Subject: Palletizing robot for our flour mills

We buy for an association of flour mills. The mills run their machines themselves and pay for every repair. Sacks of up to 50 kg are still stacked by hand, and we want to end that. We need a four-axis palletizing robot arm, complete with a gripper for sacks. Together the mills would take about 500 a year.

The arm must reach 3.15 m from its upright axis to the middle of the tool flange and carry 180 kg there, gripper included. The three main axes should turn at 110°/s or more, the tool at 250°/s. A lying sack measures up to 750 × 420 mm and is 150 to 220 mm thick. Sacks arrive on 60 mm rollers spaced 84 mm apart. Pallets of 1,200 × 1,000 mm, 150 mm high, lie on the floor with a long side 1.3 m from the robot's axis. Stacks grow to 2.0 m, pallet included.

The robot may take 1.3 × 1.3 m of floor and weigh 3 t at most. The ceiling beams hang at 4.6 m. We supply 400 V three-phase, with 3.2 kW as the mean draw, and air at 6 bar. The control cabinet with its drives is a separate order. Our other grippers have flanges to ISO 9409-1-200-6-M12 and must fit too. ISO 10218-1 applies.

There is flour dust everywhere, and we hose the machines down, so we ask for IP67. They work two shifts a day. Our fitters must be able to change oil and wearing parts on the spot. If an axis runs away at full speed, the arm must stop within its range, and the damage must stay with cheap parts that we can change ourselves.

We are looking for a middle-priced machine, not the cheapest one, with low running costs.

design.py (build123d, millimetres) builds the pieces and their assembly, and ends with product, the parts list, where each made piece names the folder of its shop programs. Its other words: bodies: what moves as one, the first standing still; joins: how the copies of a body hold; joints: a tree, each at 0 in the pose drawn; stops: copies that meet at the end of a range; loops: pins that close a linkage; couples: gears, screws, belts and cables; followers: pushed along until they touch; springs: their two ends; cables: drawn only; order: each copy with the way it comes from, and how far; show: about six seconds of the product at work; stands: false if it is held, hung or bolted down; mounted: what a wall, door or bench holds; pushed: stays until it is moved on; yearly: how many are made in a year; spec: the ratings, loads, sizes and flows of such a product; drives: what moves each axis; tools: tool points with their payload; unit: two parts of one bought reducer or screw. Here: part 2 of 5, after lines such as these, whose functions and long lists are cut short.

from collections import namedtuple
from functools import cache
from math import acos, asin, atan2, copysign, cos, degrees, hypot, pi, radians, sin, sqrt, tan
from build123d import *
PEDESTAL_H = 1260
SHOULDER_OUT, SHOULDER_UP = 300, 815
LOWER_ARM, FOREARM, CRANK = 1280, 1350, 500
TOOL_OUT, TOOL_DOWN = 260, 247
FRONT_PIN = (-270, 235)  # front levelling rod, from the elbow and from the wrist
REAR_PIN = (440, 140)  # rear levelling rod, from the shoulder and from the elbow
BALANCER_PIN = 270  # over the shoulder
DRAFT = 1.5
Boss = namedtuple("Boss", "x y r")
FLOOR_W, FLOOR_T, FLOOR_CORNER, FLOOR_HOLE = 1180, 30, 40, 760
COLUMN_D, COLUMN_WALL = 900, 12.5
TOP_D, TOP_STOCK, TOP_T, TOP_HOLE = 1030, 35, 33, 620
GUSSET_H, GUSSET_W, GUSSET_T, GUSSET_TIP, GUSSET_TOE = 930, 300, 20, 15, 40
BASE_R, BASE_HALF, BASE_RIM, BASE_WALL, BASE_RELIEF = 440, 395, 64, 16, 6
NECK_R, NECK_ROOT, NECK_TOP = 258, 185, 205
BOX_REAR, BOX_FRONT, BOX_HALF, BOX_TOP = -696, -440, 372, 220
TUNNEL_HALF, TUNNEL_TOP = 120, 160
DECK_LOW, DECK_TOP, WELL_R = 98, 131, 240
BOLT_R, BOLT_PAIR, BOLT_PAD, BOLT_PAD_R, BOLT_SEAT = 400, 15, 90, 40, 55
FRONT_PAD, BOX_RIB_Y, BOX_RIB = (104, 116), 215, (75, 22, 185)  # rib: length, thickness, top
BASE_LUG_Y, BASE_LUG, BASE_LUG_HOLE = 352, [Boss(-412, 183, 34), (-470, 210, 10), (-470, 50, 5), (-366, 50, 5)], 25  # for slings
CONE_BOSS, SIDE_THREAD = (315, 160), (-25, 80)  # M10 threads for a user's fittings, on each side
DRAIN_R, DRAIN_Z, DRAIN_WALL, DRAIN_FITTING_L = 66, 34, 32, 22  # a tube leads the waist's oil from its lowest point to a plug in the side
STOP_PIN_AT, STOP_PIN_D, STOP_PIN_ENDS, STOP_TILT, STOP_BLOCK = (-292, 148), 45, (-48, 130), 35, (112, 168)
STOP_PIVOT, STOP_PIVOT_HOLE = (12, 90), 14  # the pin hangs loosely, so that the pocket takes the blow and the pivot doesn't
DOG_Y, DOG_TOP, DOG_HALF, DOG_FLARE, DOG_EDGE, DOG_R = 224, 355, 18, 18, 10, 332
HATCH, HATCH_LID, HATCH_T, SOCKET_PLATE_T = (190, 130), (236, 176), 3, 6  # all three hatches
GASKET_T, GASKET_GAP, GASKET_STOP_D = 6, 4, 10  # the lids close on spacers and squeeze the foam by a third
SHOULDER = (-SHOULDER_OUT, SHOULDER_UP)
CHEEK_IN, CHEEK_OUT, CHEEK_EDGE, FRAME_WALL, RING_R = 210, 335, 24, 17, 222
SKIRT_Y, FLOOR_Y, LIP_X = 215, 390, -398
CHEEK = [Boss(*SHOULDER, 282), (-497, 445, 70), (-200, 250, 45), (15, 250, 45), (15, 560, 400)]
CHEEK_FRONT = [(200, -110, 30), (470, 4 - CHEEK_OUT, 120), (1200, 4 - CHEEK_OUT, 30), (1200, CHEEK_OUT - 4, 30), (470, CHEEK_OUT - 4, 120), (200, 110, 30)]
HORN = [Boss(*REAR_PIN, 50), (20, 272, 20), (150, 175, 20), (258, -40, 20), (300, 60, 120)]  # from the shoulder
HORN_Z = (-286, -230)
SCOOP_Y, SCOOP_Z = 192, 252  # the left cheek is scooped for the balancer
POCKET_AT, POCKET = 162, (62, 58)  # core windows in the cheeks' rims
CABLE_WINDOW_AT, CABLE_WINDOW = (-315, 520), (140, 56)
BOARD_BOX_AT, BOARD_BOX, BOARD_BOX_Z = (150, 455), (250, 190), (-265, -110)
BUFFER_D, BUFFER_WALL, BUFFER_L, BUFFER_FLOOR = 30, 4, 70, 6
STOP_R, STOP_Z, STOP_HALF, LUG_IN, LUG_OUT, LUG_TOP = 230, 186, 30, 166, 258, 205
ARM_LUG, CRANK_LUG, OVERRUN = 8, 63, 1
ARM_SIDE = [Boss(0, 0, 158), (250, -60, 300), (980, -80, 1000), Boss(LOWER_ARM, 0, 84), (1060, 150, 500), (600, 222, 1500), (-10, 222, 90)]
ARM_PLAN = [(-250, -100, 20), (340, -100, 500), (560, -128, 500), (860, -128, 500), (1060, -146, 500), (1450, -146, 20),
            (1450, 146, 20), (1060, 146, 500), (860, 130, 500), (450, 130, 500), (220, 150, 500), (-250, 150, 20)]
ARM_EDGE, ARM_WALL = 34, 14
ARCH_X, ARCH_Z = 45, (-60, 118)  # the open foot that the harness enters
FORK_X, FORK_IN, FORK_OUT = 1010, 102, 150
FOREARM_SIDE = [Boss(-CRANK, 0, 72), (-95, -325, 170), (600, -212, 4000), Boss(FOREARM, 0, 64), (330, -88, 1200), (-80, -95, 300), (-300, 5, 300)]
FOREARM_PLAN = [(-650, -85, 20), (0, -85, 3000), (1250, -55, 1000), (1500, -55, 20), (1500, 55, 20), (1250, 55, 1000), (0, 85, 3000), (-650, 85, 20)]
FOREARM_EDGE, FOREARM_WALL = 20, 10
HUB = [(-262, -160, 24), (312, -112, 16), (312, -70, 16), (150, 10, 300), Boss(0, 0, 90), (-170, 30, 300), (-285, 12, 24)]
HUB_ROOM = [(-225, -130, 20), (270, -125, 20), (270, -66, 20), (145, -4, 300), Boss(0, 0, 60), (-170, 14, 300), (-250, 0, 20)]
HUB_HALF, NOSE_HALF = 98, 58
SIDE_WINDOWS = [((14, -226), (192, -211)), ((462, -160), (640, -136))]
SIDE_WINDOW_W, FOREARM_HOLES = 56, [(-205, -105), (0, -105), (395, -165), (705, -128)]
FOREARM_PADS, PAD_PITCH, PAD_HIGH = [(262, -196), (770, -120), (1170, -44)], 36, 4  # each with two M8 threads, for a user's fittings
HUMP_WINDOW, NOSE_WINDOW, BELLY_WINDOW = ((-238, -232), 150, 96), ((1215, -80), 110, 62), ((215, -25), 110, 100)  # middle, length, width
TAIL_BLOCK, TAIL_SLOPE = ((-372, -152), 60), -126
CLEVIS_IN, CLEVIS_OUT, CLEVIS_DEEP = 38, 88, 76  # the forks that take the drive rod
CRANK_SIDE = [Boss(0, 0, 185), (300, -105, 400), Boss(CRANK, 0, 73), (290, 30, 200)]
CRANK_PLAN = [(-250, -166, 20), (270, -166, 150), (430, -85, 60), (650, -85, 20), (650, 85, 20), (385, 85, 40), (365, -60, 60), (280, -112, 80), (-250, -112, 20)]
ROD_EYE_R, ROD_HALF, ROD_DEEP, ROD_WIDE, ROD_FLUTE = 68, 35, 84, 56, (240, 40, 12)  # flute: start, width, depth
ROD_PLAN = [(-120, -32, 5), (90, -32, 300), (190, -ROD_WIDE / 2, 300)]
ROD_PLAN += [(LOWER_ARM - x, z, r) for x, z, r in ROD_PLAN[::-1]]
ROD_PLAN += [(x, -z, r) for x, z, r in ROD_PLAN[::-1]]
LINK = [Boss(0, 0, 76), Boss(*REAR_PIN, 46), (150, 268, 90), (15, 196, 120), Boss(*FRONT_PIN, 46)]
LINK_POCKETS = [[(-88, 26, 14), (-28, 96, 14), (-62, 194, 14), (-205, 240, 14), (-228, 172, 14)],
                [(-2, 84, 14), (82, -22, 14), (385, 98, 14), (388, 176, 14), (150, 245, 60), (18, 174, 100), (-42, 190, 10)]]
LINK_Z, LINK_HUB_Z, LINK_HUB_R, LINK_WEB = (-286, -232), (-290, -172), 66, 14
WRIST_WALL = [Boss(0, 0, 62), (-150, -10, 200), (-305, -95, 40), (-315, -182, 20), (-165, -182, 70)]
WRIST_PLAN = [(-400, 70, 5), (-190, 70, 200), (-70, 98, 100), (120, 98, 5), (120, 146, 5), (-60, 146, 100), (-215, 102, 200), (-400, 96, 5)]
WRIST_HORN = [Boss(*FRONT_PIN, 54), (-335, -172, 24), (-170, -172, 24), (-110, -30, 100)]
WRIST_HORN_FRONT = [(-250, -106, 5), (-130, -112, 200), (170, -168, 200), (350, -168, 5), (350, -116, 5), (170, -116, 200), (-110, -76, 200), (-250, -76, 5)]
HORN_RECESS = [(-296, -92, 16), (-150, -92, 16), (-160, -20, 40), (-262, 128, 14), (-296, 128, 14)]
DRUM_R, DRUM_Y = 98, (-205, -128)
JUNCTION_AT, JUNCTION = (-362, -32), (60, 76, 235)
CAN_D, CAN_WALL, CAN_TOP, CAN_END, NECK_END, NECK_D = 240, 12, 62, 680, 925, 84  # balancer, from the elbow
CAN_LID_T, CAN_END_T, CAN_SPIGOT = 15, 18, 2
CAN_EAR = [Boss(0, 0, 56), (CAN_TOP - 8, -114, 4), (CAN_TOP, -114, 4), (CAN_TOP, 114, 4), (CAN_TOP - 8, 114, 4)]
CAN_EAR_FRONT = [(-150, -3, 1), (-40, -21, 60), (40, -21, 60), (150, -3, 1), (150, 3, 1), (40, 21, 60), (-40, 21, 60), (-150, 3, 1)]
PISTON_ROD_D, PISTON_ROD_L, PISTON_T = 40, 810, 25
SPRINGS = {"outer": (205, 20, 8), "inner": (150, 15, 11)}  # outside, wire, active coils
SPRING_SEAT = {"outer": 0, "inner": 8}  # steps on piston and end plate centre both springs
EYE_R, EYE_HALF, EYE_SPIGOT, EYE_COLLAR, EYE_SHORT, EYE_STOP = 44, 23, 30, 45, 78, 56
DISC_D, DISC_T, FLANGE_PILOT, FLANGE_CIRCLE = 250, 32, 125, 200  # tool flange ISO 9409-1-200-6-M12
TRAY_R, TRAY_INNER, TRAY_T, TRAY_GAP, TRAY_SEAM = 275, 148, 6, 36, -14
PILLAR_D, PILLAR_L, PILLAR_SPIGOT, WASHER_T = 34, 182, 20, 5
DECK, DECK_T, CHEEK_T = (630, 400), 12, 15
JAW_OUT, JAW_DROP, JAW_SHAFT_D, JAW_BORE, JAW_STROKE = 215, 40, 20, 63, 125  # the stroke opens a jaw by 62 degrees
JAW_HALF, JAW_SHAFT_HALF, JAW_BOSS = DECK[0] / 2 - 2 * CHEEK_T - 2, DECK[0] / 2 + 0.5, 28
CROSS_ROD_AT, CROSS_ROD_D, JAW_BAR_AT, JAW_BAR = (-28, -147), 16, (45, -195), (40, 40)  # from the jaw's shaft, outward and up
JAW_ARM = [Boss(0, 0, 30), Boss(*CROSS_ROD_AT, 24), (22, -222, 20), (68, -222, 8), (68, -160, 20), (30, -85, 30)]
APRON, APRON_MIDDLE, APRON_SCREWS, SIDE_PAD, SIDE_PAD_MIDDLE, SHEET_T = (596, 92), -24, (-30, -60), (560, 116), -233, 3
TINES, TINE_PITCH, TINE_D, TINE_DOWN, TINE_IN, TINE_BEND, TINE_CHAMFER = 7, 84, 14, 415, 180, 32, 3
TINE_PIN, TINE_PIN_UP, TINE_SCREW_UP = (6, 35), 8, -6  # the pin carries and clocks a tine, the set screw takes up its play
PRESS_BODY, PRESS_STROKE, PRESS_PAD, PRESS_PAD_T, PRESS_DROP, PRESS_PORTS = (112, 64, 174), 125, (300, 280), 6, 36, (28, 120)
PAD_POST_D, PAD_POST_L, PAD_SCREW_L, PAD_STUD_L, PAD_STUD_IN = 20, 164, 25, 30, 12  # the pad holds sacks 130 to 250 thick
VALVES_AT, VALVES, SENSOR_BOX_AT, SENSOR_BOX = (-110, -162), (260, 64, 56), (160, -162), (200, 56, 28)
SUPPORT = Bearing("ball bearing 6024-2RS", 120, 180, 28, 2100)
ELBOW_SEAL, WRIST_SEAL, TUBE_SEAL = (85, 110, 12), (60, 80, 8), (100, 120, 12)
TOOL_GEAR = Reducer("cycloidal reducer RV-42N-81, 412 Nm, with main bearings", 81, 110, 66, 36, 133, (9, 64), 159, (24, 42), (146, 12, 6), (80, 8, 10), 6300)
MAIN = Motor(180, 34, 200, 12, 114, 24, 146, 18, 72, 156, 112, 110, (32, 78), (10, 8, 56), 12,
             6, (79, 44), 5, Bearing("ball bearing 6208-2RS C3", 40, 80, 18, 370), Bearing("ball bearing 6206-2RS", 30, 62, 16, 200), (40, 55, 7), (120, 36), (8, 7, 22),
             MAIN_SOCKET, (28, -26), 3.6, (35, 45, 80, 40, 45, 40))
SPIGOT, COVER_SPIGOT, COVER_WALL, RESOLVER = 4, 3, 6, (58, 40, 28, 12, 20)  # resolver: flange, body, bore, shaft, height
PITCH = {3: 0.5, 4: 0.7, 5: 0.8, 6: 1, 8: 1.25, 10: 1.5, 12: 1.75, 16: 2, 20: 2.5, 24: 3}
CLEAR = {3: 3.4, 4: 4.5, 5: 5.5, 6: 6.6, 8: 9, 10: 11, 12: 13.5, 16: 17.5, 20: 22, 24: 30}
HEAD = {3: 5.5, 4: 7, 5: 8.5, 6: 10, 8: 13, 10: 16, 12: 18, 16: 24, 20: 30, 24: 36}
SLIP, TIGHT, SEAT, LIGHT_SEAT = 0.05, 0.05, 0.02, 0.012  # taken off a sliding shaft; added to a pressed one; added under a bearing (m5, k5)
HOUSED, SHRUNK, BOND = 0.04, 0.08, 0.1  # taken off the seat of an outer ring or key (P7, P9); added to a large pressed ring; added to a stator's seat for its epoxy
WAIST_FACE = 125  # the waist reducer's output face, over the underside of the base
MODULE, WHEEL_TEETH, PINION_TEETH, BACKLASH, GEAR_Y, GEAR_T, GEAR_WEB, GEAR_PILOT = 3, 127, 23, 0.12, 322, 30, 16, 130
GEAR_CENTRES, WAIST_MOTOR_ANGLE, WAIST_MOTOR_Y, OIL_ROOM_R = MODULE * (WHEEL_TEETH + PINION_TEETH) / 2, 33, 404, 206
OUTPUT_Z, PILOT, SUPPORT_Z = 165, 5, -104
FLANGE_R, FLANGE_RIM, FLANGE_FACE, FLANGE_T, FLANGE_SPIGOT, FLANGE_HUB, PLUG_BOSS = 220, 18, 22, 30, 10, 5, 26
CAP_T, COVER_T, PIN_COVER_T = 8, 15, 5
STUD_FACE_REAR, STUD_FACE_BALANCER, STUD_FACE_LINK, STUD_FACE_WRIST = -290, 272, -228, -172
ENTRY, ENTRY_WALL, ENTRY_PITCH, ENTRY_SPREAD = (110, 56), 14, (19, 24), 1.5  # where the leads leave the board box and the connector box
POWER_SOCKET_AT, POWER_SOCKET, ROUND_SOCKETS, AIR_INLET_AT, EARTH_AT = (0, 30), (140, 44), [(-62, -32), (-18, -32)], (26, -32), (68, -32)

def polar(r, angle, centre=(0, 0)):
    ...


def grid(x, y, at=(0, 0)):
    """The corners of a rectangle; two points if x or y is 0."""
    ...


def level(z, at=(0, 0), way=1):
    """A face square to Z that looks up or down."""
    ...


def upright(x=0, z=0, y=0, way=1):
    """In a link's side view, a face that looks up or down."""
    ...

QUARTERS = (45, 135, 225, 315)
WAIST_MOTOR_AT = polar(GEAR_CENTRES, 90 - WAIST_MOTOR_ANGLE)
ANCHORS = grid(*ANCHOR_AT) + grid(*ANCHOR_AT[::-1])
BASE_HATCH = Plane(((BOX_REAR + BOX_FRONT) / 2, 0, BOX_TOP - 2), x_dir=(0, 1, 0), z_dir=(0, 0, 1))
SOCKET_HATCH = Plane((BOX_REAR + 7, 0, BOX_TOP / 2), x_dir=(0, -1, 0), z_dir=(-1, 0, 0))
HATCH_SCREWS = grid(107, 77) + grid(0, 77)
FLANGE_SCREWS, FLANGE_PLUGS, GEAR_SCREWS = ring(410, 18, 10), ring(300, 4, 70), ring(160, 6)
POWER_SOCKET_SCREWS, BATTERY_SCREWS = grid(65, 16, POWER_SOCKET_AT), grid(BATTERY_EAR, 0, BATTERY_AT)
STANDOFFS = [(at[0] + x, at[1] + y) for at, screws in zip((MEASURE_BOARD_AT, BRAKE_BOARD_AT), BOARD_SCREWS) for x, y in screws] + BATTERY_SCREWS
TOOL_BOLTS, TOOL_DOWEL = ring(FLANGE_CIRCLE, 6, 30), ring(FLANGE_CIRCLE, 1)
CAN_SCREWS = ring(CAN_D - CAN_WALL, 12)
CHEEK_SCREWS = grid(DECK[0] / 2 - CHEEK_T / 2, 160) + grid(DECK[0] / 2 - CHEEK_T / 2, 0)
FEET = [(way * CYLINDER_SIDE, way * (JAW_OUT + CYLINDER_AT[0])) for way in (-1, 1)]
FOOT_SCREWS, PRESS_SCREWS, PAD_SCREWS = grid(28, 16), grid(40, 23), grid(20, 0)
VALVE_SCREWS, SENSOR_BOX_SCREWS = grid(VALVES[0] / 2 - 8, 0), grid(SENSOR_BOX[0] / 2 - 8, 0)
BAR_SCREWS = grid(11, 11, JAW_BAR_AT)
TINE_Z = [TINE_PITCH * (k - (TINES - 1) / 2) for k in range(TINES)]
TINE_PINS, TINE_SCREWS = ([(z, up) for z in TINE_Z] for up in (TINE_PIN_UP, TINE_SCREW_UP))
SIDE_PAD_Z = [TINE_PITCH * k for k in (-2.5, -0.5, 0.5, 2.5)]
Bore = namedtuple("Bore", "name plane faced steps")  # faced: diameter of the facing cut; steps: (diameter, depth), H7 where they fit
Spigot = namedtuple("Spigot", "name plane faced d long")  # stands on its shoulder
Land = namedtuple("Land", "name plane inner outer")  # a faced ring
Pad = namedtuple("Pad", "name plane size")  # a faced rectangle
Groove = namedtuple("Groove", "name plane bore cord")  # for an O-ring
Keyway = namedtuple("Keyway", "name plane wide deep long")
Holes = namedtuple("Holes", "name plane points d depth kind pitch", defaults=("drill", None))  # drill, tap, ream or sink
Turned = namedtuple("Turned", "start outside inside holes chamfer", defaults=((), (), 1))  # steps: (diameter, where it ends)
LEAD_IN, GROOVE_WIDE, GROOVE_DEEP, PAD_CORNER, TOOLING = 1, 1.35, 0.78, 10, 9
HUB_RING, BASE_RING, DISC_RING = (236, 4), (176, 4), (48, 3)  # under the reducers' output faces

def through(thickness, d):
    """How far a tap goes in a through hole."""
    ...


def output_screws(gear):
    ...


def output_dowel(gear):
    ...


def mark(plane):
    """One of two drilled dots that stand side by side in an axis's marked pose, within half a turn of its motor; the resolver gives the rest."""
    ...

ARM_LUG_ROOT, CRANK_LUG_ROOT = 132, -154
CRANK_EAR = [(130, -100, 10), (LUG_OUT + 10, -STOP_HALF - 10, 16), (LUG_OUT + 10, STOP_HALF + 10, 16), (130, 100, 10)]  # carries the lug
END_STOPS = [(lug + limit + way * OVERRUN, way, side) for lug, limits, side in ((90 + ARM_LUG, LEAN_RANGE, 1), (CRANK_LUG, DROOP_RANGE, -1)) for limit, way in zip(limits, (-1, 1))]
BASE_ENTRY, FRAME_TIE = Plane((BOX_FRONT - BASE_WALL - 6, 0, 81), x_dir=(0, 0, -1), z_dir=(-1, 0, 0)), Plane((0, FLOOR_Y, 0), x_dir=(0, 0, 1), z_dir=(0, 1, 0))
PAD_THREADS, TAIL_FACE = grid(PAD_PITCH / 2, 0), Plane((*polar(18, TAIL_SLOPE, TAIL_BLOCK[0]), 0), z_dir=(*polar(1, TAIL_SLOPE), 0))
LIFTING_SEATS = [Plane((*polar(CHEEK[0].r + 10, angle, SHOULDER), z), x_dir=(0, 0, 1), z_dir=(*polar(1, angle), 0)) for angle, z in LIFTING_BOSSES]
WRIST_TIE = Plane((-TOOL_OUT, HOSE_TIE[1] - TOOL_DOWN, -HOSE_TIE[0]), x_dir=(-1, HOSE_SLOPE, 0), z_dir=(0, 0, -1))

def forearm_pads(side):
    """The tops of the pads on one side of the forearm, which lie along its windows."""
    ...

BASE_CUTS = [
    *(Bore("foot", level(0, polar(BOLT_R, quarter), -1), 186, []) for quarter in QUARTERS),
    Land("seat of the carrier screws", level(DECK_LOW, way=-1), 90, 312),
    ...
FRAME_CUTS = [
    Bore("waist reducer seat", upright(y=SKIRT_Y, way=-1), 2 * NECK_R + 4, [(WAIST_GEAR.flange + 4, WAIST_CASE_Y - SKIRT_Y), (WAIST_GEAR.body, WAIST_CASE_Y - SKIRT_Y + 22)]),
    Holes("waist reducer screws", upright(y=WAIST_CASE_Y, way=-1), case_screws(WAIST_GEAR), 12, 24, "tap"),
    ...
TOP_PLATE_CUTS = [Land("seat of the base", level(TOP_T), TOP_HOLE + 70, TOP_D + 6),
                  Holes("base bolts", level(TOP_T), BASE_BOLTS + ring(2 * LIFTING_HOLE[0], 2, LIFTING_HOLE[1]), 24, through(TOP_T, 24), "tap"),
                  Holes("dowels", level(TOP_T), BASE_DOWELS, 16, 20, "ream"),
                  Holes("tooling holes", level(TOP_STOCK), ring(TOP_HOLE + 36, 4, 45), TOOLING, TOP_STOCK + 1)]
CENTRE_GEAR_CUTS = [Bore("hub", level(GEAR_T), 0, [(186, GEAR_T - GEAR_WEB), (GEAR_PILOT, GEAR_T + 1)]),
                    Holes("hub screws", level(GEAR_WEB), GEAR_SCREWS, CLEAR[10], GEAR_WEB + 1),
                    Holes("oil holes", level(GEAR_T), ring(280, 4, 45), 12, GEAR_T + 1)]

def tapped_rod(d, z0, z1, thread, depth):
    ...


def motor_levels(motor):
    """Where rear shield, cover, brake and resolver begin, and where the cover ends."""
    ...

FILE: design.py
COVER_CUTS = [Holes("screw", level(COVER_T), [(0, 0)], 12, COVER_T + 1, "sink")]
CABLE_TUBE = Turned(DECK_LOW - 8, [(TUBE_SEAL[0] + 6, DECK_LOW), (TUBE_SEAL[0] + TIGHT, WAIST_FACE), (TUBE_SEAL[0] - SLIP, FLOOR_Y + 10)], [(88, FLOOR_Y + 10)])
STOP_PIN = Turned(STOP_PIN_ENDS[0], [(STOP_PIN_D, STOP_PIN_ENDS[1])])  # bears the drive's peak torque, and bends in a crash at speed
STOP_PIN_CUTS = [Holes("pivot", Plane.YZ.offset(STOP_PIN_D / 2), [(0, 0)], STOP_PIVOT_HOLE, STOP_PIN_D + 1)]
BUFFER = Turned(0, [(BUFFER_D, BUFFER_L)], [(0, BUFFER_FLOOR), (BUFFER_D - 2 * BUFFER_WALL, BUFFER_L)], chamfer=0.5)
BUFFER_CUTS = [Holes("screw", level(0, way=-1), [(0, 0)], CLEAR[6], BUFFER_FLOOR + 1)]
PINION_END = GEAR_Y - 2 - WAIST_MOTOR_Y
PINION = Turned(PINION_END, [(MODULE * (PINION_TEETH + 2), PINION_END + GEAR_T + 4), (52, -SPIGOT - 2), (42, -SPIGOT)], [(MAIN.stub[0], -SPIGOT)], chamfer=0.5)
TURNING_DISC = Turned(0, [(DISC_D, DISC_T)], [(FLANGE_PILOT, 8), (102, 16), (0, DISC_T - 4), (TOOL_GEAR.out, DISC_T)])
TURNING_DISC_CUTS = [Groove("O-ring", level(DISC_T - 4), *DISC_RING), mark(level(DISC_T, (DRUM_R + 6, 0))),
                     Holes("tool bolts", level(0, way=-1), TOOL_BOLTS, 12, 22, "tap"), Holes("tool dowel", level(0, way=-1), TOOL_DOWEL, 12, 14, "ream"),
                     Holes("reducer screws", level(16, way=-1), output_screws(TOOL_GEAR), 10.5, 13), Holes("reducer dowel", level(DISC_T - 4), output_dowel(TOOL_GEAR), 6, 8, "ream")]
CENTRING_RING = Turned(-TRAY_T, [(FLANGE_PILOT + SHRUNK, 0), (FLANGE_PILOT - SLIP, 7)], [(110, 7)], chamfer=0.5)
SPRING_PILOTS = [(SPRINGS[which][0] - 2 * SPRINGS[which][1] - 1, -SPRING_SEAT[which]) for which in ("inner", "outer")]
PISTON = Turned(-20, [*SPRING_PILOTS, (CAN_D - 2 * CAN_WALL - 2, PISTON_T)], [(PISTON_ROD_D, 6), (CLEAR[20], PISTON_T)])
CAN_END_PLATE = Turned(PISTON.start - CAN_SPIGOT, [*((d, z - CAN_SPIGOT) for d, z in SPRING_PILOTS), (CAN_D - 2 * CAN_WALL - 0.8, 0), (CAN_D - 1, CAN_END_T)],
                       [(NECK_D, CAN_END_T)], chamfer=0.5)  # closes on flange sealant
CAN_END_CUTS = [Holes("can screws", level(CAN_END_T), CAN_SCREWS, CLEAR[6], CAN_END_T + 1)]
CAN_TUBE_CUTS = [Holes("can screws", level(CAN_END - CAN_END_T), CAN_SCREWS, 6, 15, "tap")]
GUIDE_START, GUIDE_L, BUSH, WIPER = CAN_END_PLATE.start - 10, NECK_END - CAN_END + CAN_END_T, (44, 40), (PISTON_ROD_D, 50, 7)
GUIDE = Turned(GUIDE_START, [(NECK_D + 8, CAN_END_PLATE.start), (NECK_D + TIGHT, CAN_END_T), (NECK_D - 1, GUIDE_L)],
               [(BUSH[0], GUIDE_START + BUSH[1]), (PISTON_ROD_D + 1, GUIDE_L - WIPER[2] - BUSH[1]), (BUSH[0], GUIDE_L - WIPER[2]), (WIPER[1], GUIDE_L)], chamfer=0.5)
PISTON_ROD, TRAY_POST = tapped_rod(PISTON_ROD_D - 0.04, 0, PISTON_ROD_L, 20, 34), tapped_rod(16, 0, TRAY_GAP, 6, 12)  # the rod is f7 over its chrome
JAW_SHAFT, CROSS_ROD = tapped_rod(JAW_SHAFT_D - SLIP, -JAW_SHAFT_HALF, JAW_SHAFT_HALF, 12, 26), tapped_rod(CROSS_ROD_D - SLIP, -JAW_HALF - CHEEK_T, JAW_HALF + CHEEK_T, 8, 21)
BAR_TOP = Plane((JAW_BAR_AT[0], JAW_BAR_AT[1] + JAW_BAR[1] / 2, 0), x_dir=(0, 0, 1), z_dir=(0, 1, 0))
BAR_OUT, BAR_IN = (Plane((JAW_BAR_AT[0] + way * JAW_BAR[0] / 2, JAW_BAR_AT[1], 0), x_dir=(0, 0, -way), z_dir=(way, 0, 0)) for way in (1, -1))
JAW_BAR_CUTS = [Holes("tines", BAR_TOP, [(z, 0) for z in TINE_Z], TINE_D + 0.1, JAW_BAR[1] + 1),
                Holes("set screws", BAR_OUT, TINE_SCREWS, 8, 17, "tap"), Holes("tine pins", BAR_OUT, TINE_PINS, TINE_PIN[0], JAW_BAR[0] + 1, "ream"),
                Holes("side pad screws", BAR_IN, [(z, 0) for z in SIDE_PAD_Z], 5, 12, "tap"),
                *(Holes("arm screws", level(way * JAW_HALF, way=way), [(x, way * y) for x, y in BAR_SCREWS], 8, 17, "tap") for way in (1, -1))]
TINE_CUTS = [Holes("pin", BAR_OUT.offset((TINE_D - JAW_BAR[0]) / 2), [(0, TINE_PIN_UP)], TINE_PIN[0] + 0.1, TINE_D + 1)]
APRON_FACE = Plane((JAW_ARM[0].r, 0, 0), x_dir=(0, 0, -1), z_dir=(1, 0, 0))
JAW_ARM_CUTS = [Holes("bush", level(CHEEK_T), [(0, 0)], JAW_SHAFT_D + 3, CHEEK_T + 1, "ream"),
                Holes("cross rod", level(CHEEK_T), [CROSS_ROD_AT], CROSS_ROD_D, CHEEK_T + 1, "ream"),
                Holes("bar screws", level(CHEEK_T), BAR_SCREWS, CLEAR[8], CHEEK_T + 1),
                Holes("apron screws", APRON_FACE, [(-CHEEK_T / 2, v) for v in APRON_SCREWS], 5, 12, "tap")]
END_PLATE_CUTS = [Holes("jaw shafts", level(CHEEK_T), grid(JAW_OUT, 0), JAW_SHAFT_D, CHEEK_T + 1, "ream"),
                  *(Holes("set screw", Plane((way * (JAW_OUT + JAW_BOSS), 0, CHEEK_T / 2), z_dir=(way, 0, 0)), [(0, 0)], 6, 22, "tap") for way in (1, -1)),
                  Holes("deck screws", upright(0, CHEEK_T / 2, JAW_DROP), [(y, 0) for x, y in CHEEK_SCREWS if x > 0], 8, 20, "tap")]
DECK_CUTS = [Holes("pillars", level(DECK_T), TOOL_BOLTS, PILLAR_SPIGOT, DECK_T + 1, "ream"),
             Holes("end plates and press cylinder", level(DECK_T), CHEEK_SCREWS + PRESS_SCREWS, CLEAR[8], DECK_T + 1),
             *(Holes("cylinder foot", level(DECK_T, at), FOOT_SCREWS, 6, DECK_T + 1, "sink") for at in FEET),
             Holes("valves", level(DECK_T, VALVES_AT), VALVE_SCREWS, 5, through(DECK_T, 5), "tap"),
             Holes("sensor box", level(DECK_T, SENSOR_BOX_AT), SENSOR_BOX_SCREWS, 5, through(DECK_T, 5), "tap")]
TRAY_FLOOR_CUTS = [Bore("centring ring seat", level(TRAY_T), 0, [(FLANGE_PILOT, TRAY_T + 0.5)]), Holes("dowel", level(TRAY_T), TOOL_DOWEL, 12 + SLIP, TRAY_T + 1, "ream"),
                   Holes("pillars", level(TRAY_T), TOOL_BOLTS, PILLAR_SPIGOT, TRAY_T + 1, "ream")]
SOCKET_PLATE_CUTS = [Holes(name, level(SOCKET_PLATE_T), points, d, through(SOCKET_PLATE_T, d), "tap") for name, points, d in (("power socket", POWER_SOCKET_SCREWS, 4), ("earth screw", [EARTH_AT], 6))]
BOARD_COVER_CUTS = [Holes("standoffs", level(HATCH_T), STANDOFFS, 4.2, HATCH_T + 1)]
FLOOR_PLATE_CUTS = [Holes("anchors", level(FLOOR_T), ANCHORS, 25, FLOOR_T + 1)]
PRESS_PAD_CUTS = [Holes("pad screws", level(0, way=-1), PAD_SCREWS, 8, PRESS_PAD_T + 1, "sink")]
PILLAR_TOP = PILLAR_L + TRAY_T - 0.5  # its pressed spigots locate the deck under the tray, and make the gripper one unit
PILLAR = Turned(1 - DECK_T, [(PILLAR_SPIGOT + TIGHT, 0), (PILLAR_D, PILLAR_L), (PILLAR_SPIGOT + TIGHT, PILLAR_TOP)], [(14, PILLAR_TOP)], chamfer=0.5)
PAD_POST = tapped_rod(PAD_POST_D, 0, PAD_POST_L, 8, 21)


# ================================================================ shapes that many pieces use
def tangents(discs):
    """The straight from each disc (x, y, signed radius) to the next."""
    lines = []
    for (x0, y0, r0), (x1, y1, r1) in zip(discs, discs[1:] + discs[:1]):
        way = atan2(y1 - y0, x1 - x0) - asin((r1 - r0) / hypot(x1 - x0, y1 - y0))
        out = Vector(sin(way), -cos(way))
        lines.append((Vector(x0, y0) + out * r0, Vector(x1, y1) + out * r1, way))
    return lines


def outline(points, inset=0):
    """A face of straights and tangent arcs, drawn in by inset."""
    ways = [way for _, _, way in tangents([p if isinstance(p, Boss) else (*p[:2], 0) for p in points])]
    discs, crowns = [], []
    for point, before, after in zip(points, ways[-1:] + ways, ways):
        x, y, r = point
        turn = (after - before) % (2 * pi) if isinstance(point, Boss) else (after - before + pi) % (2 * pi) - pi
        out = Vector(sin(before + turn / 2), -cos(before + turn / 2))
        r = copysign(r, turn)
        centre = Vector(x, y) if isinstance(point, Boss) else Vector(x, y) - out * (r / cos(turn / 2))
        discs.append((centre.X, centre.Y, r - inset))
        crowns.append(centre + out * (r - inset))
    lines, edges = tangents(discs), []
    for crown, before, after in zip(crowns, lines[-1:] + lines, lines):
        edges += [Edge.make_three_point_arc(before[1], crown, after[0]), Edge.make_line(*after[:2])]
    return Face(Wire(edges))


def oblong(x0, x1, y0, y1, r):
    return [(x0, y0, r), (x1, y0, r), (x1, y1, r), (x0, y1, r)]


def panel(size, r, at=(0, 0)):
    return oblong(at[0] - size[0] / 2, at[0] + size[0] / 2, at[1] - size[1] / 2, at[1] + size[1] / 2, r)


def prism(points, z0, z1, plane=Plane.XY, inset=0):
    return Solid.extrude(plane.offset(z0) * outline(points, inset), plane.z_dir * (z1 - z0))


def drum(r, z0, z1, at=(0, 0), plane=Plane.XY):
    return Solid.make_cylinder(r, abs(z1 - z0), Plane(plane.from_local_coords((*at, min(z0, z1))), x_dir=plane.x_dir, z_dir=plane.z_dir))


def boss(r, root, top, at=(0, 0)):
    """A round pad with draft, of radius r at its top."""
    return Solid.make_cone(r + abs(top - root) * tan(radians(2 * DRAFT)), r, abs(top - root), Plane((*at, root), z_dir=(0, 0, top - root)))


def slab(points, z0, z1, edge=0, parting=None, inset=0):
    """A cast plate with draft both ways from its parting, and round edges."""
    parting = (z0 + z1) / 2 if parting is None else parting
    with BuildPart() as plate:
        loft([Pos(0, 0, z) * outline(points, inset + abs(z - parting) * tan(radians(DRAFT))) for z in sorted({z0, parting, z1})], ruled=True)
        if edge:
            fillet([e for face in plate.faces().filter_by(Plane.XY) if abs(face.center().Z - parting) > 1 for e in face.edges()], edge)
    return plate.part

def sculpted(side, plan, edge, inset=0, parting=0, view=Plane.XZ):
    """A cast body that follows its side outline, with draft, and its plan or front outline; all edges between the two are blended."""
    low, high = min(p[1] for p in plan) - 5, max(p[1] for p in plan) + 5
    blank = slab(side, min(low, parting), max(high, parting), parting=parting, inset=inset)
    cutter = prism(plan, -2 * FOREARM, 2 * FOREARM, view, inset)
    with BuildPart() as body:
        add(blank)
        add(cutter, mode=Mode.INTERSECT)
        flanks = [f for f in body.faces() if all(abs(f.normal_at(v.center()).dot(view.z_dir)) < 1e-6 for v in f.vertices())]
        rims = [e for f in flanks for e in f.edges()]
        fillet([e for e in rims if sum(e.is_same(other) for other in rims) == 1], edge)
    return body.part


def blend(shape, r, mode=Mode.ADD):
    """Joins a shape to the casting that is being built, or cuts it out, and fillets the seam."""
    add(shape, mode=mode)
    fillet(edges(Select.NEW), r)


def window(at, length, width, angle, depth):
    """A cored window through a link's top or belly, which looks toward angle."""
    plane = Plane((*at, 0), x_dir=(0, 0, 1), z_dir=(*polar(1, angle), 0))
    return prism(panel((width, length), 0.45 * min(width, length)), -depth, depth, plane)


def stop_lug(angle, root):
    """The lug on lower arm or crank that meets a buffer with each side."""
    top = copysign(LUG_TOP, root)
    return Rot(0, 0, angle) * slab(oblong(LUG_IN, LUG_OUT, -STOP_HALF, STOP_HALF, 8), min(root, top), max(root, top), 4, root)


def spun(points, plane=Plane.XY):
    """A solid of revolution about the plane's normal, from (radius, height) points."""
    points = [p for p, before in zip(points, points[-1:] + points) if p != before]
    return plane * Solid.revolve(Face(Wire.make_polygon([(r, 0, z) for r, z in points])), 360, Axis.Z)


def sleeve(inner, outer, z0, z1, plane=Plane.XY):
    return spun([(inner / 2, z0), (outer / 2, z0), (outer / 2, z1), (inner / 2, z1)], plane)


def contour(start, steps, size, side=1):
    """(radius, height) along a stepped shaft (side 1) or bore (side -1), with every outside corner chamfered."""
    points, diameters = [], [None, *(d for d, _ in steps), None]
    for (d, end), before, after in zip(steps, diameters, diameters[2:]):
        c0, c1 = (0 if not d else size if other is None or side * (d - other) > 3 * size else 0 for other in (before, after))
        points += [(d / 2 - side * c0, start), (d / 2, start + c0), (d / 2, end - c1), (d / 2 - side * c1, end)]
        start = end
    return [p for p, before in zip(points, [None] + points) if p != before]


def bore_contour(bore):
    """(radius, depth) down a stepped bore; the first step and each that is at least 10 narrower than the one before have a lead-in."""
    points, top, wider = [], 0, None
    for d, depth in bore.steps:
        lead = LEAD_IN if wider is None or wider - d >= 10 else 0
        points += [(d / 2 + lead, top), (d / 2, top + lead), (d / 2, depth)][not lead:]
        top, wider = depth, d
    return points


def drilled(holes):
    """Diameter and full depth of the drill that goes first."""
    if holes.kind == "tap":
        pitch = holes.pitch or PITCH[holes.d]
        return round(holes.d - pitch + 0.001, 1), holes.depth + 2 * pitch
    return {"drill": (holes.d, holes.depth), "ream": (round(holes.d) - 0.3, holes.depth), "sink": (CLEAR.get(holes.d), holes.depth)}[holes.kind]


def hole(holes):
    d, depth = drilled(holes)
    mouth = {"drill": [(d / 2, 0)], "sink": [(1.12 * holes.d, 0), (d / 2, d / 2 - 1.12 * holes.d)]}.get(holes.kind, [(holes.d / 2, 0), (holes.d / 2, -holes.depth), (d / 2, -holes.depth)])
    return spun([(0, 0), *mouth, (d / 2, -depth), (0, -depth - 0.3 * d)])


def machine(cuts):
    """Applies a list of machined features to the part that is being built."""
    for cut in cuts:
        if isinstance(cut, (Bore, Spigot)) and cut.faced:
            add(drum(cut.faced / 2, 0, 3, plane=cut.plane), mode=Mode.SUBTRACT)
        if isinstance(cut, Spigot):
            add(spun([(0, 0), (cut.d / 2, 0), (cut.d / 2, cut.long - LEAD_IN), (cut.d / 2 - LEAD_IN, cut.long), (0, cut.long)], cut.plane))
        elif isinstance(cut, Bore) and cut.steps:
            add(spun([(0, 0), *((r, -depth) for r, depth in bore_contour(cut)), (0, -cut.steps[-1][1])], cut.plane), mode=Mode.SUBTRACT)
        elif isinstance(cut, Land):
            add(sleeve(cut.inner, cut.outer, 0, 3, cut.plane), mode=Mode.SUBTRACT)
        elif isinstance(cut, Pad):
            add(prism(panel(cut.size, PAD_CORNER), 0, 3, cut.plane), mode=Mode.SUBTRACT)
        elif isinstance(cut, Groove):
            add(sleeve(cut.bore + 2 * cut.cord * (1 - GROOVE_WIDE), cut.bore + 2 * cut.cord, -cut.cord * GROOVE_DEEP, 0, cut.plane), mode=Mode.SUBTRACT)
        elif isinstance(cut, Keyway):
            add(prism([Boss(way * (cut.long - cut.wide) / 2, 0, cut.wide / 2) for way in (-1, 1)], -cut.deep, 0, cut.plane), mode=Mode.SUBTRACT)
        elif isinstance(cut, Holes):
            add([place * hole(cut) for place in spots(cut.plane, cut.points)], mode=Mode.SUBTRACT)


def spots(face, points=((0, 0),), lift=0):
    """Places on a face, which is a plane or a location."""
    return [(face.location if isinstance(face, Plane) else face) * Pos(x, y, lift) for x, y in points]


def casting(skin, core, cuts):
    with BuildPart() as piece:
        add(skin)
        if core:
            add(core, mode=Mode.SUBTRACT)
        machine(cuts)
    return piece.part


def turned(sizes, cuts=()):
    """A turned piece: its half section revolved, then its holes."""
    inside = contour(sizes.start, sizes.inside or [(0, sizes.outside[-1][1])], sizes.chamfer, -1)
    with BuildPart() as piece:
        with BuildSketch(Plane.XZ):
            Polygon(*contour(sizes.start, sizes.outside, sizes.chamfer), *inside[::-1], align=None)
        revolve(axis=Axis.Z)
        machine([*sizes.holes, *cuts])
    return piece.part


def plate(shape, thickness, rounds=(), windows=(), cuts=()):
    """A flat piece. shape: an outline or a diameter; rounds: (diameter, points); windows: outlines."""
    with BuildPart() as piece:
        with BuildSketch():
            add(outline(shape)) if isinstance(shape, list) else Circle(shape / 2)
            for d, points in rounds:
                with Locations(*points):
                    Circle(d / 2, mode=Mode.SUBTRACT)
            for points in windows:
                add(outline(points), mode=Mode.SUBTRACT)
        extrude(amount=thickness)
        machine(cuts)
    return piece.part


def bar(d, z0, z1, bore=0, cuts=()):
    """A length of round bar or tube."""
    with BuildPart() as piece:
        with BuildSketch(Plane.XY.offset(z0)):
            Circle(d / 2)
            if bore:
                Circle(bore / 2, mode=Mode.SUBTRACT)
        extrude(amount=z1 - z0)
        machine(cuts)
    return piece.part


def toothed(teeth, z0, z1):
    """An involute spur gear of 20 degrees, with a tooth on +X."""
    pitch_r = MODULE * teeth / 2
    base, root, tip = pitch_r * cos(radians(20)), pitch_r - 1.25 * MODULE, pitch_r + MODULE + 0.1

    def half(r):
        rolled = acos(min(base / r, 1))
        return degrees((pi * MODULE / 2 - BACKLASH) / (2 * pitch_r) + tan(radians(20)) - radians(20) - tan(rolled) + rolled)

    radii = [max(base, root) + (tip - max(base, root)) * k / 4 for k in range(5)]
    edges, step = [], 360 / teeth
    for angle in (step * k for k in range(teeth)):
        for way in (-1, 1):
            edges.append(Edge.make_spline([Vector(polar(r, angle + way * half(r))) for r in radii]))
            if base > root:
                edges.append(Edge.make_line(polar(root, angle + way * half(root)), polar(base, angle + way * half(base))))
        edges.append(Edge.make_three_point_arc(*(polar(tip, angle + way * half(tip)) for way in (-1, 0, 1))))
        edges.append(Edge.make_three_point_arc(*(polar(root, angle + a) for a in (half(root), step / 2, step - half(root)))))
    return Solid.extrude(Pos(0, 0, z0) * Face(Wire.combine(edges, 1e-5)[0]), (0, 0, z1 - z0))


# ================================================================ castings: outer skins and cores
def base_dome(inset=0):
    """The flattened cone of the base."""
    with BuildPart() as dome:
        with BuildSketch(Plane.XY.offset(BASE_RELIEF - 4 * inset)) as plan:
            Circle(BASE_R - inset)
            Rectangle(4 * BASE_R, 2 * (BASE_HALF - inset), mode=Mode.INTERSECT)
            if not inset:
                Rectangle(30 - BOX_FRONT, 2 * BASE_HALF, align=(Align.MAX, Align.CENTER))
            fillet(plan.vertices().filter_by(lambda v: abs(v.Y) > 1), 90)
        extrude(amount=2 * NECK_TOP, taper=DRAFT)
        with BuildSketch(Plane.XZ) as slope:
            Polygon((0, -100), (700, -100), (700, BASE_RIM - inset), (BASE_R + 12, BASE_RIM - inset), (NECK_R, NECK_ROOT - inset),
                    (NECK_R - 1, NECK_TOP), (0, NECK_TOP), align=None)
            fillet(slope.vertices().filter_by(lambda v: NECK_R - 0.5 < v.X < 600), 20)
        revolve(axis=Axis.Z, mode=Mode.INTERSECT)
        if not inset:
            walls = [f for f in dome.faces() if f.bounding_box().min.Z < BASE_RELIEF + 1]
            rims = [e for f in walls for e in f.edges()]
            fillet([e for e in rims if sum(e.is_same(other) for other in rims) == 1], 12)
    return dome.part


def bolt_pad(quarter, grow=0):
    return [Boss(*polar(BOLT_R, quarter + side * BOLT_PAIR / 2), BOLT_PAD_R + grow) for side in (-1, 1)]


def fin(points, y, thick):
    """An upright rib or lug of the base, with draft."""
    return (prism(points, -BASE_R, BASE_R, Plane.XZ) & slab(panel((300, thick), 8, (BOX_FRONT, y)), 40, BOX_TOP, parting=40)).solid()


def bolt_scoop(quarter, grow=0):
    """The dished flat that a pair of bolts stands in."""
    with BuildPart() as scoop:
        extrude(Pos(0, 0, BOLT_PAD - grow) * outline(bolt_pad(quarter, 2 + grow / 2)), 100, taper=-35)
        fillet(scoop.edges().group_by(Axis.Z)[0], 16)
    return scoop.part


@cache
def base_skin():
    with BuildPart() as skin:
        add(base_dome())
        blend(slab(oblong(BOX_REAR, BOX_FRONT, -BOX_HALF, BOX_HALF, 30), BASE_RELIEF, BOX_TOP, 14, BASE_RELIEF), 10)
        add(slab(oblong(BOX_FRONT - 40, -200, -TUNNEL_HALF, TUNNEL_HALF, 30), BASE_RELIEF, TUNNEL_TOP, 20, BASE_RELIEF))
        for quarter in QUARTERS:
            add(slab(bolt_pad(quarter, -4), 0, BOLT_PAD, 3, 0))
            add(bolt_scoop(quarter), mode=Mode.SUBTRACT)
        slope = Plane(((NECK_R + BASE_R + 12) / 2, 0, (NECK_ROOT + BASE_RIM) / 2), x_dir=(0, 1, 0), z_dir=(NECK_ROOT - BASE_RIM, 0, BASE_R + 12 - NECK_R))
        add(slope * slab(panel(FRONT_PAD, 12), -12, 3, 2.5, -12))
        add(slab(panel((96, 150), 20, (STOP_PIN_AT[0], 0)), TUNNEL_TOP - 10, STOP_BLOCK[1], 4, TUNNEL_TOP - 10))
        long, thick, top = BOX_RIB
        for side in (-1, 1):
            add(fin([(BOX_FRONT - 10, 60, 2), (BOX_FRONT + long + 2, 60, 2), (BOX_FRONT + long, 85, 2), (BOX_FRONT - 10, top, 2)], side * BOX_RIB_Y, thick))
            add(fin(BASE_LUG, side * BASE_LUG_Y, 30))
            blend(boss(12, CONE_BOSS[1] - 25, CONE_BOSS[1], (0, side * CONE_BOSS[0])), 2)
        add(boss(WELL_R - 2, NECK_TOP + 1, DECK_TOP), mode=Mode.SUBTRACT)  # well for the waist reducer
        fillet(skin.edges(Select.LAST).sort_by(Axis.Z)[0], 8)
    return skin.part


def stop_pocket():
    """Its round ends lean as the tipped stop pin does, above and below the pivot; it is open below, and so drains."""
    (x, z), lean = STOP_PIN_AT, radians(STOP_TILT)
    sizes = {up: (STOP_PIN_D + 2, (STOP_PIN_D + 2 * abs(up - z) * sin(lean)) / cos(lean)) for up in (STOP_BLOCK[0] - 1, z, NECK_TOP)}
    with BuildPart() as pocket:
        loft([Pos(x, 0, up) * outline(panel(size, STOP_PIN_D / 2 - 2)) for up, size in sizes.items()], ruled=True)
    return pocket.part


@cache
def base_core():
    """The room under the cone and the deck, the cable tunnel and the connector box"""
    with BuildPart() as core:
        add(base_dome(BASE_WALL + 3))
        add(drum(NECK_R + 4, DECK_LOW, 2 * NECK_TOP), mode=Mode.SUBTRACT)
        for quarter in QUARTERS:
            add(prism(bolt_pad(quarter, -5), -NECK_TOP, NECK_TOP), mode=Mode.SUBTRACT)
            add(bolt_scoop(quarter, BASE_WALL), mode=Mode.SUBTRACT)
            add(drum(30, -20, BOLT_PAD - 18, polar(BOLT_R - 44, quarter)))
        add(prism(oblong(-22, 22, -BASE_R, DRAIN_WALL - BASE_HALF, 8), -NECK_TOP, NECK_TOP), mode=Mode.SUBTRACT)
        with BuildPart():
            add(prism(oblong(BOX_REAR, BOX_FRONT, -BOX_HALF, BOX_HALF, 34), BASE_RELIEF + 12, BOX_TOP - BASE_WALL, inset=BASE_WALL + 6))
            fillet(edges().filter_by(Plane.XY), 8)
        add(prism(oblong(BASE_WALL - TUNNEL_HALF + 4, TUNNEL_HALF - BASE_WALL - 4, BASE_RELIEF + 14, TUNNEL_TOP - BASE_WALL, 12), BASE_ENTRY.origin.X + ENTRY_WALL, -NECK_R - 20, Plane.YZ))
        add(prism(panel(ENTRY[::-1], 12), -ENTRY_WALL - 5, 5, BASE_ENTRY))
        add(prism(panel((110, 160), 20, (STOP_PIN_AT[0], 0)), STOP_BLOCK[0], BOX_TOP), mode=Mode.SUBTRACT)
        add(stop_pocket())
        for hatch in (BASE_HATCH, SOCKET_HATCH):
            add(prism(panel(HATCH, 15), -40, 1, hatch))
            add(prism(panel(HATCH_LID, 12), 0, 60, hatch, inset=-3))
    return core.part


def frame_gap(grow=0):
    return prism(oblong(FLOOR_Y, 1400, -CHEEK_IN, CHEEK_IN, 40), -700, 400, Plane.YZ, -grow)


def frame_stop(angle, way, side):
    """A wedge inside a cheek, whose face carries the buffer that a lug meets when it stands at angle."""
    near, inner, outer = STOP_HALF + BUFFER_L, STOP_R - 38, STOP_R + 24
    corners = [(inner, near, 6), (outer, near, 3), (outer - 18, near + 34, 60), (inner + 6, near + 82, 8), (inner - 26, near + 70, 8)]
    return Pos(*SHOULDER) * Rot(0, 0, angle) * prism([(x, way * y, r) for x, y, r in corners][::way], side * (STOP_Z - BUFFER_D / 2), side * (CHEEK_IN + 8))


def frame_dog():
    """It hangs under the frame's front and widens toward its root"""
    root = DOG_HALF + (DOG_TOP - DOG_Y) * tan(radians(DOG_FLARE))
    return prism([(DOG_Y, -DOG_HALF, DOG_EDGE), (DOG_TOP, -root, 2), (DOG_TOP, root, 2), (DOG_Y, DOG_HALF, DOG_EDGE)], -DOG_R, 10 - NECK_R, Plane.YZ)


@cache
def frame_skin():
    with BuildPart() as skin:
        add(sculpted(CHEEK, CHEEK_FRONT, CHEEK_EDGE, view=Plane.YZ))
        add(frame_gap(), mode=Mode.SUBTRACT)
        add(prism(oblong(-700, LIP_X, 300, FLOOR_Y + 20, 5), 30 - CHEEK_IN, CHEEK_IN - 30), mode=Mode.SUBTRACT)
        blend(prism(oblong(SHOULDER_UP + SCOOP_Y, 1400, SCOOP_Z, 500, 10), -700, 400, Plane.YZ), 6, Mode.SUBTRACT)
        for side in (-1, 1):
            blend(boss(RING_R, side * (SCOOP_Z - 10), side * CHEEK_OUT, SHOULDER), 2)
        with Locations(SHOULDER):
            blend(slab(HORN, *HORN_Z, 12), 10)
            blend(boss(35, HORN_Z[0] + 6, STUD_FACE_REAR, REAR_PIN), 3)
            add(slab([Boss(0, BALANCER_PIN, 46), (-130, 215, 10), (130, 215, 10)], CHEEK_IN + 2, SCOOP_Z - 2, 6))
            add(boss(36, SCOOP_Z - 12, STUD_FACE_BALANCER, (0, BALANCER_PIN)))
        add(drum(NECK_R, SKIRT_Y, FLOOR_Y, plane=upright()))
        add(prism(panel((MAIN.size + 14,) * 2, 40), GEAR_Y - 42, WAIST_MOTOR_Y, upright(*WAIST_MOTOR_AT)))
        add(frame_dog())
        fillet(edges(Select.NEW).filter_by(GeomType.LINE, reverse=True), 6)
        for seat in LIFTING_SEATS:
            blend(seat * boss(22, -26, 0), 4)
        blend(prism(panel(BOARD_BOX, 18, BOARD_BOX_AT), *BOARD_BOX_Z), 6)
        for stop in END_STOPS:
            blend(frame_stop(*stop), 3)
    return skin.part


@cache
def frame_core():
    """The hollow cheeks with their windows, the oil room of the waist gears and the box for the boards."""
    with BuildPart() as core:
        add(sculpted(CHEEK, CHEEK_FRONT, 10, FRAME_WALL, view=Plane.YZ))
        add(frame_gap(FRAME_WALL), mode=Mode.SUBTRACT)
        add(drum(RING_R - 2, -400, 400, SHOULDER), mode=Mode.SUBTRACT)
        add(drum(NECK_R - 4, 0, FLOOR_Y - 4, plane=upright()), mode=Mode.SUBTRACT)
        add(prism(oblong(-700, 400, SHOULDER_UP + SCOOP_Y - 40, 1400, 5), 0, 400), mode=Mode.SUBTRACT)
        for side in (-1, 1):
            rim = Plane((*polar(260, POCKET_AT, SHOULDER), side * (CHEEK_IN + CHEEK_OUT - 4) / 2), x_dir=(0, 0, 1), z_dir=(*polar(1, POCKET_AT), 0))
            add(prism(panel(POCKET, 18), -20, 70, rim))
            add(prism(panel(CABLE_WINDOW, 24, CABLE_WINDOW_AT), side * (CHEEK_IN - 30), side * (CHEEK_OUT + 50)))
        add(drum(OIL_ROOM_R, SKIRT_Y - 60, FLOOR_Y - 26, plane=upright()))
        add(drum(NECK_R - 22, GEAR_Y - 25, FLOOR_Y - 26, plane=upright()))
        add(drum(72, GEAR_Y - 27, WAIST_MOTOR_Y - 28, plane=upright(*WAIST_MOTOR_AT)))
        add(prism(panel(HATCH, 15, BOARD_BOX_AT), BOARD_BOX_Z[0] - 60, BOARD_BOX_Z[1] - ENTRY_WALL))
        add(prism(panel(ENTRY, 12, BOARD_BOX_AT), BOARD_BOX_Z[1] - 20, BOARD_BOX_Z[1] + 20))
    return core.part


@cache
def lower_arm_skin():
    with BuildPart() as skin:
        add(sculpted(ARM_SIDE, ARM_PLAN, ARM_EDGE))
        blend(boss(146, ARCH_Z[1] + 2, OUTPUT_Z + PILOT), 10)
        blend(boss(108, ARCH_Z[0] - 10, SUPPORT_Z), 3)
        for side in (-1, 1):
            blend(boss(62, side * (FORK_IN + 4), side * FORK_OUT, (LOWER_ARM, 0)), 3)
        blend(stop_lug(ARM_LUG, ARM_LUG_ROOT), 6)
    return skin.part


@cache
def lower_arm_core():
    with BuildPart() as core:
        add(sculpted(ARM_SIDE, ARM_PLAN, ARM_EDGE - ARM_WALL, ARM_WALL))
        add(prism(oblong(0, FORK_X - 18, -300, 300, 5), -300, 300), mode=Mode.INTERSECT)
        add(drum(140, ARCH_Z[1], 300), mode=Mode.SUBTRACT)
        add(Rot(0, 0, ARM_LUG) * prism(oblong(0, LUG_OUT + 20, -2 * STOP_HALF, 2 * STOP_HALF, 30), ARCH_Z[1], 300), mode=Mode.SUBTRACT)  # the hub's thick wall runs on under the lug
        add(drum(112, ARCH_Z[0], -300), mode=Mode.SUBTRACT)
        add(prism(oblong(-260, ARCH_X, *ARCH_Z, 40), -280, 220, Plane.XZ))
        add(prism(oblong(0, 125, -42, 42, 30), 100, 220, Plane.XZ))  # room for the drive rod
        add(prism(oblong(FORK_X, LOWER_ARM + 170, -FORK_IN, FORK_IN, 30), -220, 140, Plane.XZ))
        add(prism(panel((150, 130), 40, (45, 0)), FORK_X - 40, FORK_X + 10, Plane.YZ))  # cable way
    return core.part


def rod_slot(way, grow=0):
    """The gap of a fork about its pin, cut back for the drive rod's swing; way: toward the link's hub."""
    corners = [(CLEVIS_DEEP, -190, 5), (CLEVIS_DEEP, -38, 20), (300, 44, 5), (300, 130, 5), (-130, 130, 5), (-130, -190, 5)]
    return prism([(way * x, y, r) for x, y, r in corners][::way], -CLEVIS_IN - grow, CLEVIS_IN + grow, inset=-grow)


@cache
def forearm_skin():
    with BuildPart() as skin:
        add(sculpted(FOREARM_SIDE, FOREARM_PLAN, FOREARM_EDGE))
        blend(slab(HUB, 3 - HUB_HALF, HUB_HALF - 3, 8), 6)
        for side in (-1, 1):
            blend(boss(72, side * 80, side * HUB_HALF), 2)
            blend(boss(48, side * 60, side * CLEVIS_OUT, (-CRANK, 0)), 2)
            blend(boss(50, side * 30, side * NOSE_HALF, (FOREARM, 0)), 2)
            for pad in forearm_pads(side):
                blend(pad * slab([Boss(x, 0, 15) for x, _ in PAD_THREADS], -2 * PAD_HIGH, 0, 1.5, -2 * PAD_HIGH), 2)
        at, size = TAIL_BLOCK
        with Locations(Location(at, TAIL_SLOPE)):
            blend(slab(panel((36, size), 8), -size / 2, size / 2, 5), 6)
    return skin.part


@cache
def forearm_core():
    with BuildPart() as core:
        add(sculpted(FOREARM_SIDE, FOREARM_PLAN, FOREARM_EDGE - FOREARM_WALL, FOREARM_WALL))
        add(slab(HUB_ROOM, -68, 68, 8))
        add(prism(oblong(-395, FOREARM - 70, -400, 200, 5), -200, 200), mode=Mode.INTERSECT)
        add(drum(70, -200, 200), mode=Mode.SUBTRACT)
        with Locations((-CRANK, 0)):
            add(rod_slot(1, FOREARM_WALL), mode=Mode.SUBTRACT)
            add(rod_slot(1))
        for ends in SIDE_WINDOWS:
            add(prism([Boss(*end, SIDE_WINDOW_W / 2) for end in ends], -140, 140))
        add(window(*HUMP_WINDOW, TAIL_SLOPE, 45))
        add(window(*NOSE_WINDOW, -79, 40))
        add(window(*BELLY_WINDOW, 64, 50))  # cable way
    return core.part


@cache
def crank_skin():
    with BuildPart() as skin:
        add(sculpted(CRANK_SIDE, CRANK_PLAN, 12, parting=-175))
        blend(boss(146, -150, -OUTPUT_Z - PILOT), 3)
        blend(boss(SUPPORT.d / 2 + 7, -120, SUPPORT_Z), 6)
        for side in (-1, 1):
            blend(boss(48, side * 60, side * CLEVIS_OUT, (CRANK, 0)), 2)
        blend(Rot(0, 0, CRANK_LUG) * slab(CRANK_EAR, CRANK_LUG_ROOT - 6, -122, 5, CRANK_LUG_ROOT), 4)
        blend(stop_lug(CRANK_LUG, CRANK_LUG_ROOT), 3)
    return skin.part


def crank_core():
    return Compound([Pos(CRANK, 0) * rod_slot(-1), boss(40, SUPPORT_Z + SUPPORT.wide + 40, -126)])


@cache
def drive_rod_skin():
    eyes = [Boss(x, 0, ROD_EYE_R) for x in (0, LOWER_ARM)]
    necks = [(x, ROD_DEEP / 2, 250) for x in (LOWER_ARM - 130, 130)]
    with BuildPart() as skin:
        add(sculpted([eyes[0], *((x, -y, r) for x, y, r in necks[::-1]), eyes[1], *necks], ROD_PLAN, 12))
        for eye in eyes:
            for side in (-1, 1):
                blend(boss(52, side * 20, side * ROD_HALF, eye[:2]), 2)
        start, wide, deep = ROD_FLUTE
        flute = slab([Boss(x, 0, wide / 2) for x in (start, LOWER_ARM - start)], ROD_WIDE / 2 - deep, ROD_HALF, 7, ROD_HALF)
        for face in (Plane.XY, level(0, way=-1)):
            blend(face * flute, 3, Mode.SUBTRACT)
    return skin.part


@cache
def elbow_link_skin():
    middle = sum(LINK_Z) / 2
    with BuildPart() as skin:
        add(slab(LINK, *LINK_Z, 7))
        for pocket in LINK_POCKETS:
            blend(slab(pocket, middle + LINK_WEB / 2, LINK_Z[1] + 1, 5, LINK_Z[1] + 1), 3, Mode.SUBTRACT)
            blend(slab(pocket, LINK_Z[0] - 1, middle - LINK_WEB / 2, 5, LINK_Z[0] - 1), 3, Mode.SUBTRACT)
        for z in LINK_HUB_Z:
            blend(boss(LINK_HUB_R, middle, z), 2)
        blend(boss(34, middle, STUD_FACE_LINK, FRONT_PIN), 2)
        blend(boss(35, middle, STUD_FACE_REAR, REAR_PIN), 2)
    return skin.part


@cache
def wrist_skin():
    with BuildPart() as skin:
        add(sculpted(WRIST_WALL, WRIST_PLAN, 10))
        blend(boss(44, 110, NOSE_HALF + 4), 6)
        blend(boss(46, 130, FORK_OUT), 3)
        mirror(about=Plane.XY)
        add(sculpted(WRIST_HORN, WRIST_HORN_FRONT, 12, view=Plane.YZ))
        blend(slab(HORN_RECESS, -200, -112, parting=-200) - Pos(0, 0, 5) * prism(WRIST_HORN_FRONT, -400, 0, Plane.YZ), 2, Mode.SUBTRACT)
        add(boss(34, -150, STUD_FACE_WRIST, FRONT_PIN))
        add(WRIST_TIE * boss(9, -14, 0))
        add(drum(DRUM_R, *DRUM_Y, plane=upright(-TOOL_OUT)))
        add(prism(oblong(-TOOL_OUT, -140, -172, -154, 6), -90, 90))
        add(prism(panel((JUNCTION[0] + 8, JUNCTION[1] + 8), 10), DRUM_Y[1] - 22, DRUM_Y[1], upright(*JUNCTION_AT)))
    return skin.part


def motor_flange_skin():
    with BuildPart() as skin:
        with BuildSketch(Plane.XZ) as section:
            Polygon((0, 0), (FLANGE_R, 0), (FLANGE_R - 1, FLANGE_RIM), (191, FLANGE_RIM), (185, FLANGE_FACE), (134, FLANGE_FACE), (124, FLANGE_T), (0, FLANGE_T), align=None)
            fillet(section.vertices().filter_by(lambda v: v.Y == FLANGE_FACE), 4)
        revolve(axis=Axis.Z)
        for at in FLANGE_PLUGS:
            blend(boss(11, FLANGE_RIM, PLUG_BOSS, at), 2)
    return skin.part


def motor_flange_core():
    """The oil room in the flange's back"""
    return spun([(0, -30), (176, -30), (172, 4), (118, 4), (117, -FLANGE_HUB), (0, -FLANGE_HUB)])


def eye_skin(reach, collar, stock=0):
    """The neck flares to a collar; stock: what is cast on its face."""
    with BuildPart() as skin:
        with BuildSketch(Plane.XZ) as section:
            Polygon((0, -EYE_HALF), (35, -EYE_HALF), (36, 3 - EYE_HALF), (EYE_R - 1, 3 - EYE_HALF), (EYE_R, 0), (0, 0), align=None)
            fillet(section.vertices().filter_by(lambda v: v.X == EYE_R - 1), 5)
            mirror(about=Plane.XZ)
        revolve(axis=Axis.Z)
        add(spun([(0, 20), (18, 20), (18, reach - 26), (collar / 2, reach - 10), (collar / 2, reach + stock / 3), (0, reach + stock)], Plane.YZ))
    return skin.part


def can_ear_skin():
    with BuildPart() as skin:
        add(sculpted(CAN_EAR, CAN_EAR_FRONT, 2, view=Plane.YZ))
        for side in (-1, 1):
            blend(boss(49, side * 5, side * 24), 2)
    return skin.part


def motor_outline(motor):
    """A square with bevelled corners, each fluted for a flange screw."""
    bevel, flute = (motor.size - motor.corner) / sqrt(2), HEAD[motor.screw] / 2 + 2
    half = [(bevel, motor.corner / sqrt(2), 4.2), (bevel, flute, 4.2), (motor.circle / 2 - flute, flute, flute - 1.5)]
    corner = [(a, -b, r) for a, b, r in half] + half[::-1]
    return [(*polar(hypot(a, b), quarter + degrees(atan2(b, a))), r) for quarter in QUARTERS for a, b, r in corner]


def front_shield_skin(motor):
    return slab(panel((motor.size,) * 2, motor.size / 9), 0, motor.front, parting=0)


def rear_shield_skin(motor):
    shield, cover, *_ = motor_levels(motor)
    return slab(motor_outline(motor), shield, cover, parting=cover)


def motor_cover_skin(motor):
    _, cover, *_, top = motor_levels(motor)
    with BuildPart() as skin:
        add(slab(motor_outline(motor), cover, top, 2, cover))
        add(spun([(0, cover), (motor.stator / 2 - 4, cover), (motor.stator / 2 - 6, top - COVER_WALL - 3), (motor.stator / 2 - 9, top - COVER_WALL), (0, top - COVER_WALL)]), mode=Mode.SUBTRACT)
    return skin.part

# ================================================================ pedestal
def make_floor_plate():
    return plate(panel((FLOOR_W,) * 2, FLOOR_CORNER), FLOOR_T, [(FLOOR_HOLE, [(0, 0)])], cuts=FLOOR_PLATE_CUTS)


def make_column():
    return bar(COLUMN_D, FLOOR_T, PEDESTAL_H - TOP_T, COLUMN_D - 2 * COLUMN_WALL)


def make_gusset():
    with BuildPart() as gusset:
        with BuildSketch():  # the inner corner is cut away for the column's weld
            Polygon((0, 20), (20, 0), (GUSSET_W, 0), (GUSSET_W, GUSSET_TOE), (GUSSET_TIP, GUSSET_H), (0, GUSSET_H), align=None)
        extrude(amount=GUSSET_T)
    return gusset.part


def make_top_plate():
    return plate(TOP_D, TOP_STOCK, [(TOP_HOLE, [(0, 0)])], cuts=TOP_PLATE_CUTS)


# ================================================================ base and waist
def make_base():
    return casting(base_skin(), base_core(), BASE_CUTS)


def make_base_lid():
    return plate(panel(HATCH_LID, 10), HATCH_T, [(CLEAR[6], HATCH_SCREWS)])


def make_socket_plate():
    return plate(panel(HATCH_LID, 10), SOCKET_PLATE_T, [(CLEAR[6], HATCH_SCREWS), (16.5, [*ROUND_SOCKETS, AIR_INLET_AT])], [panel((113, 36), 3, POWER_SOCKET_AT)], SOCKET_PLATE_CUTS)


def make_hatch_gasket():
    return plate(panel(HATCH_LID, 10), GASKET_T, [(GASKET_STOP_D, HATCH_SCREWS)], [panel(HATCH, 15)])


def make_cable_tube():
    return turned(CABLE_TUBE)


def make_stop_pin():
    return turned(STOP_PIN, STOP_PIN_CUTS)


def make_centre_gear():
    with BuildPart() as gear:
        add(drum(MODULE * (WHEEL_TEETH + 2) / 2, 0, GEAR_T))
        add(toothed(WHEEL_TEETH, -1, GEAR_T + 1), mode=Mode.INTERSECT)
        machine(CENTRE_GEAR_CUTS)
    return gear.part


def keyway_top(d, key):
    return d / 2 + key[1] / 2 - 0.7


def hub_keyway(d, key, z0, z1):
    """The keyway in a hub on a shaft of diameter d."""
    return Solid.make_box(keyway_top(d, key), key[0], z1 - z0, Plane((0, -key[0] / 2, z0)))


def make_pinion():
    with BuildPart() as pinion:
        add(toothed(PINION_TEETH, PINION_END - 1, 0))
        add(turned(PINION), mode=Mode.INTERSECT)
        add(hub_keyway(MAIN.stub[0], MAIN.key, PINION_END, 0), mode=Mode.SUBTRACT)
    return pinion.part


# ================================================================ frame
def make_frame():
    return casting(frame_skin(), frame_core(), FRAME_CUTS)


def make_buffer():
    return turned(BUFFER, BUFFER_CUTS)
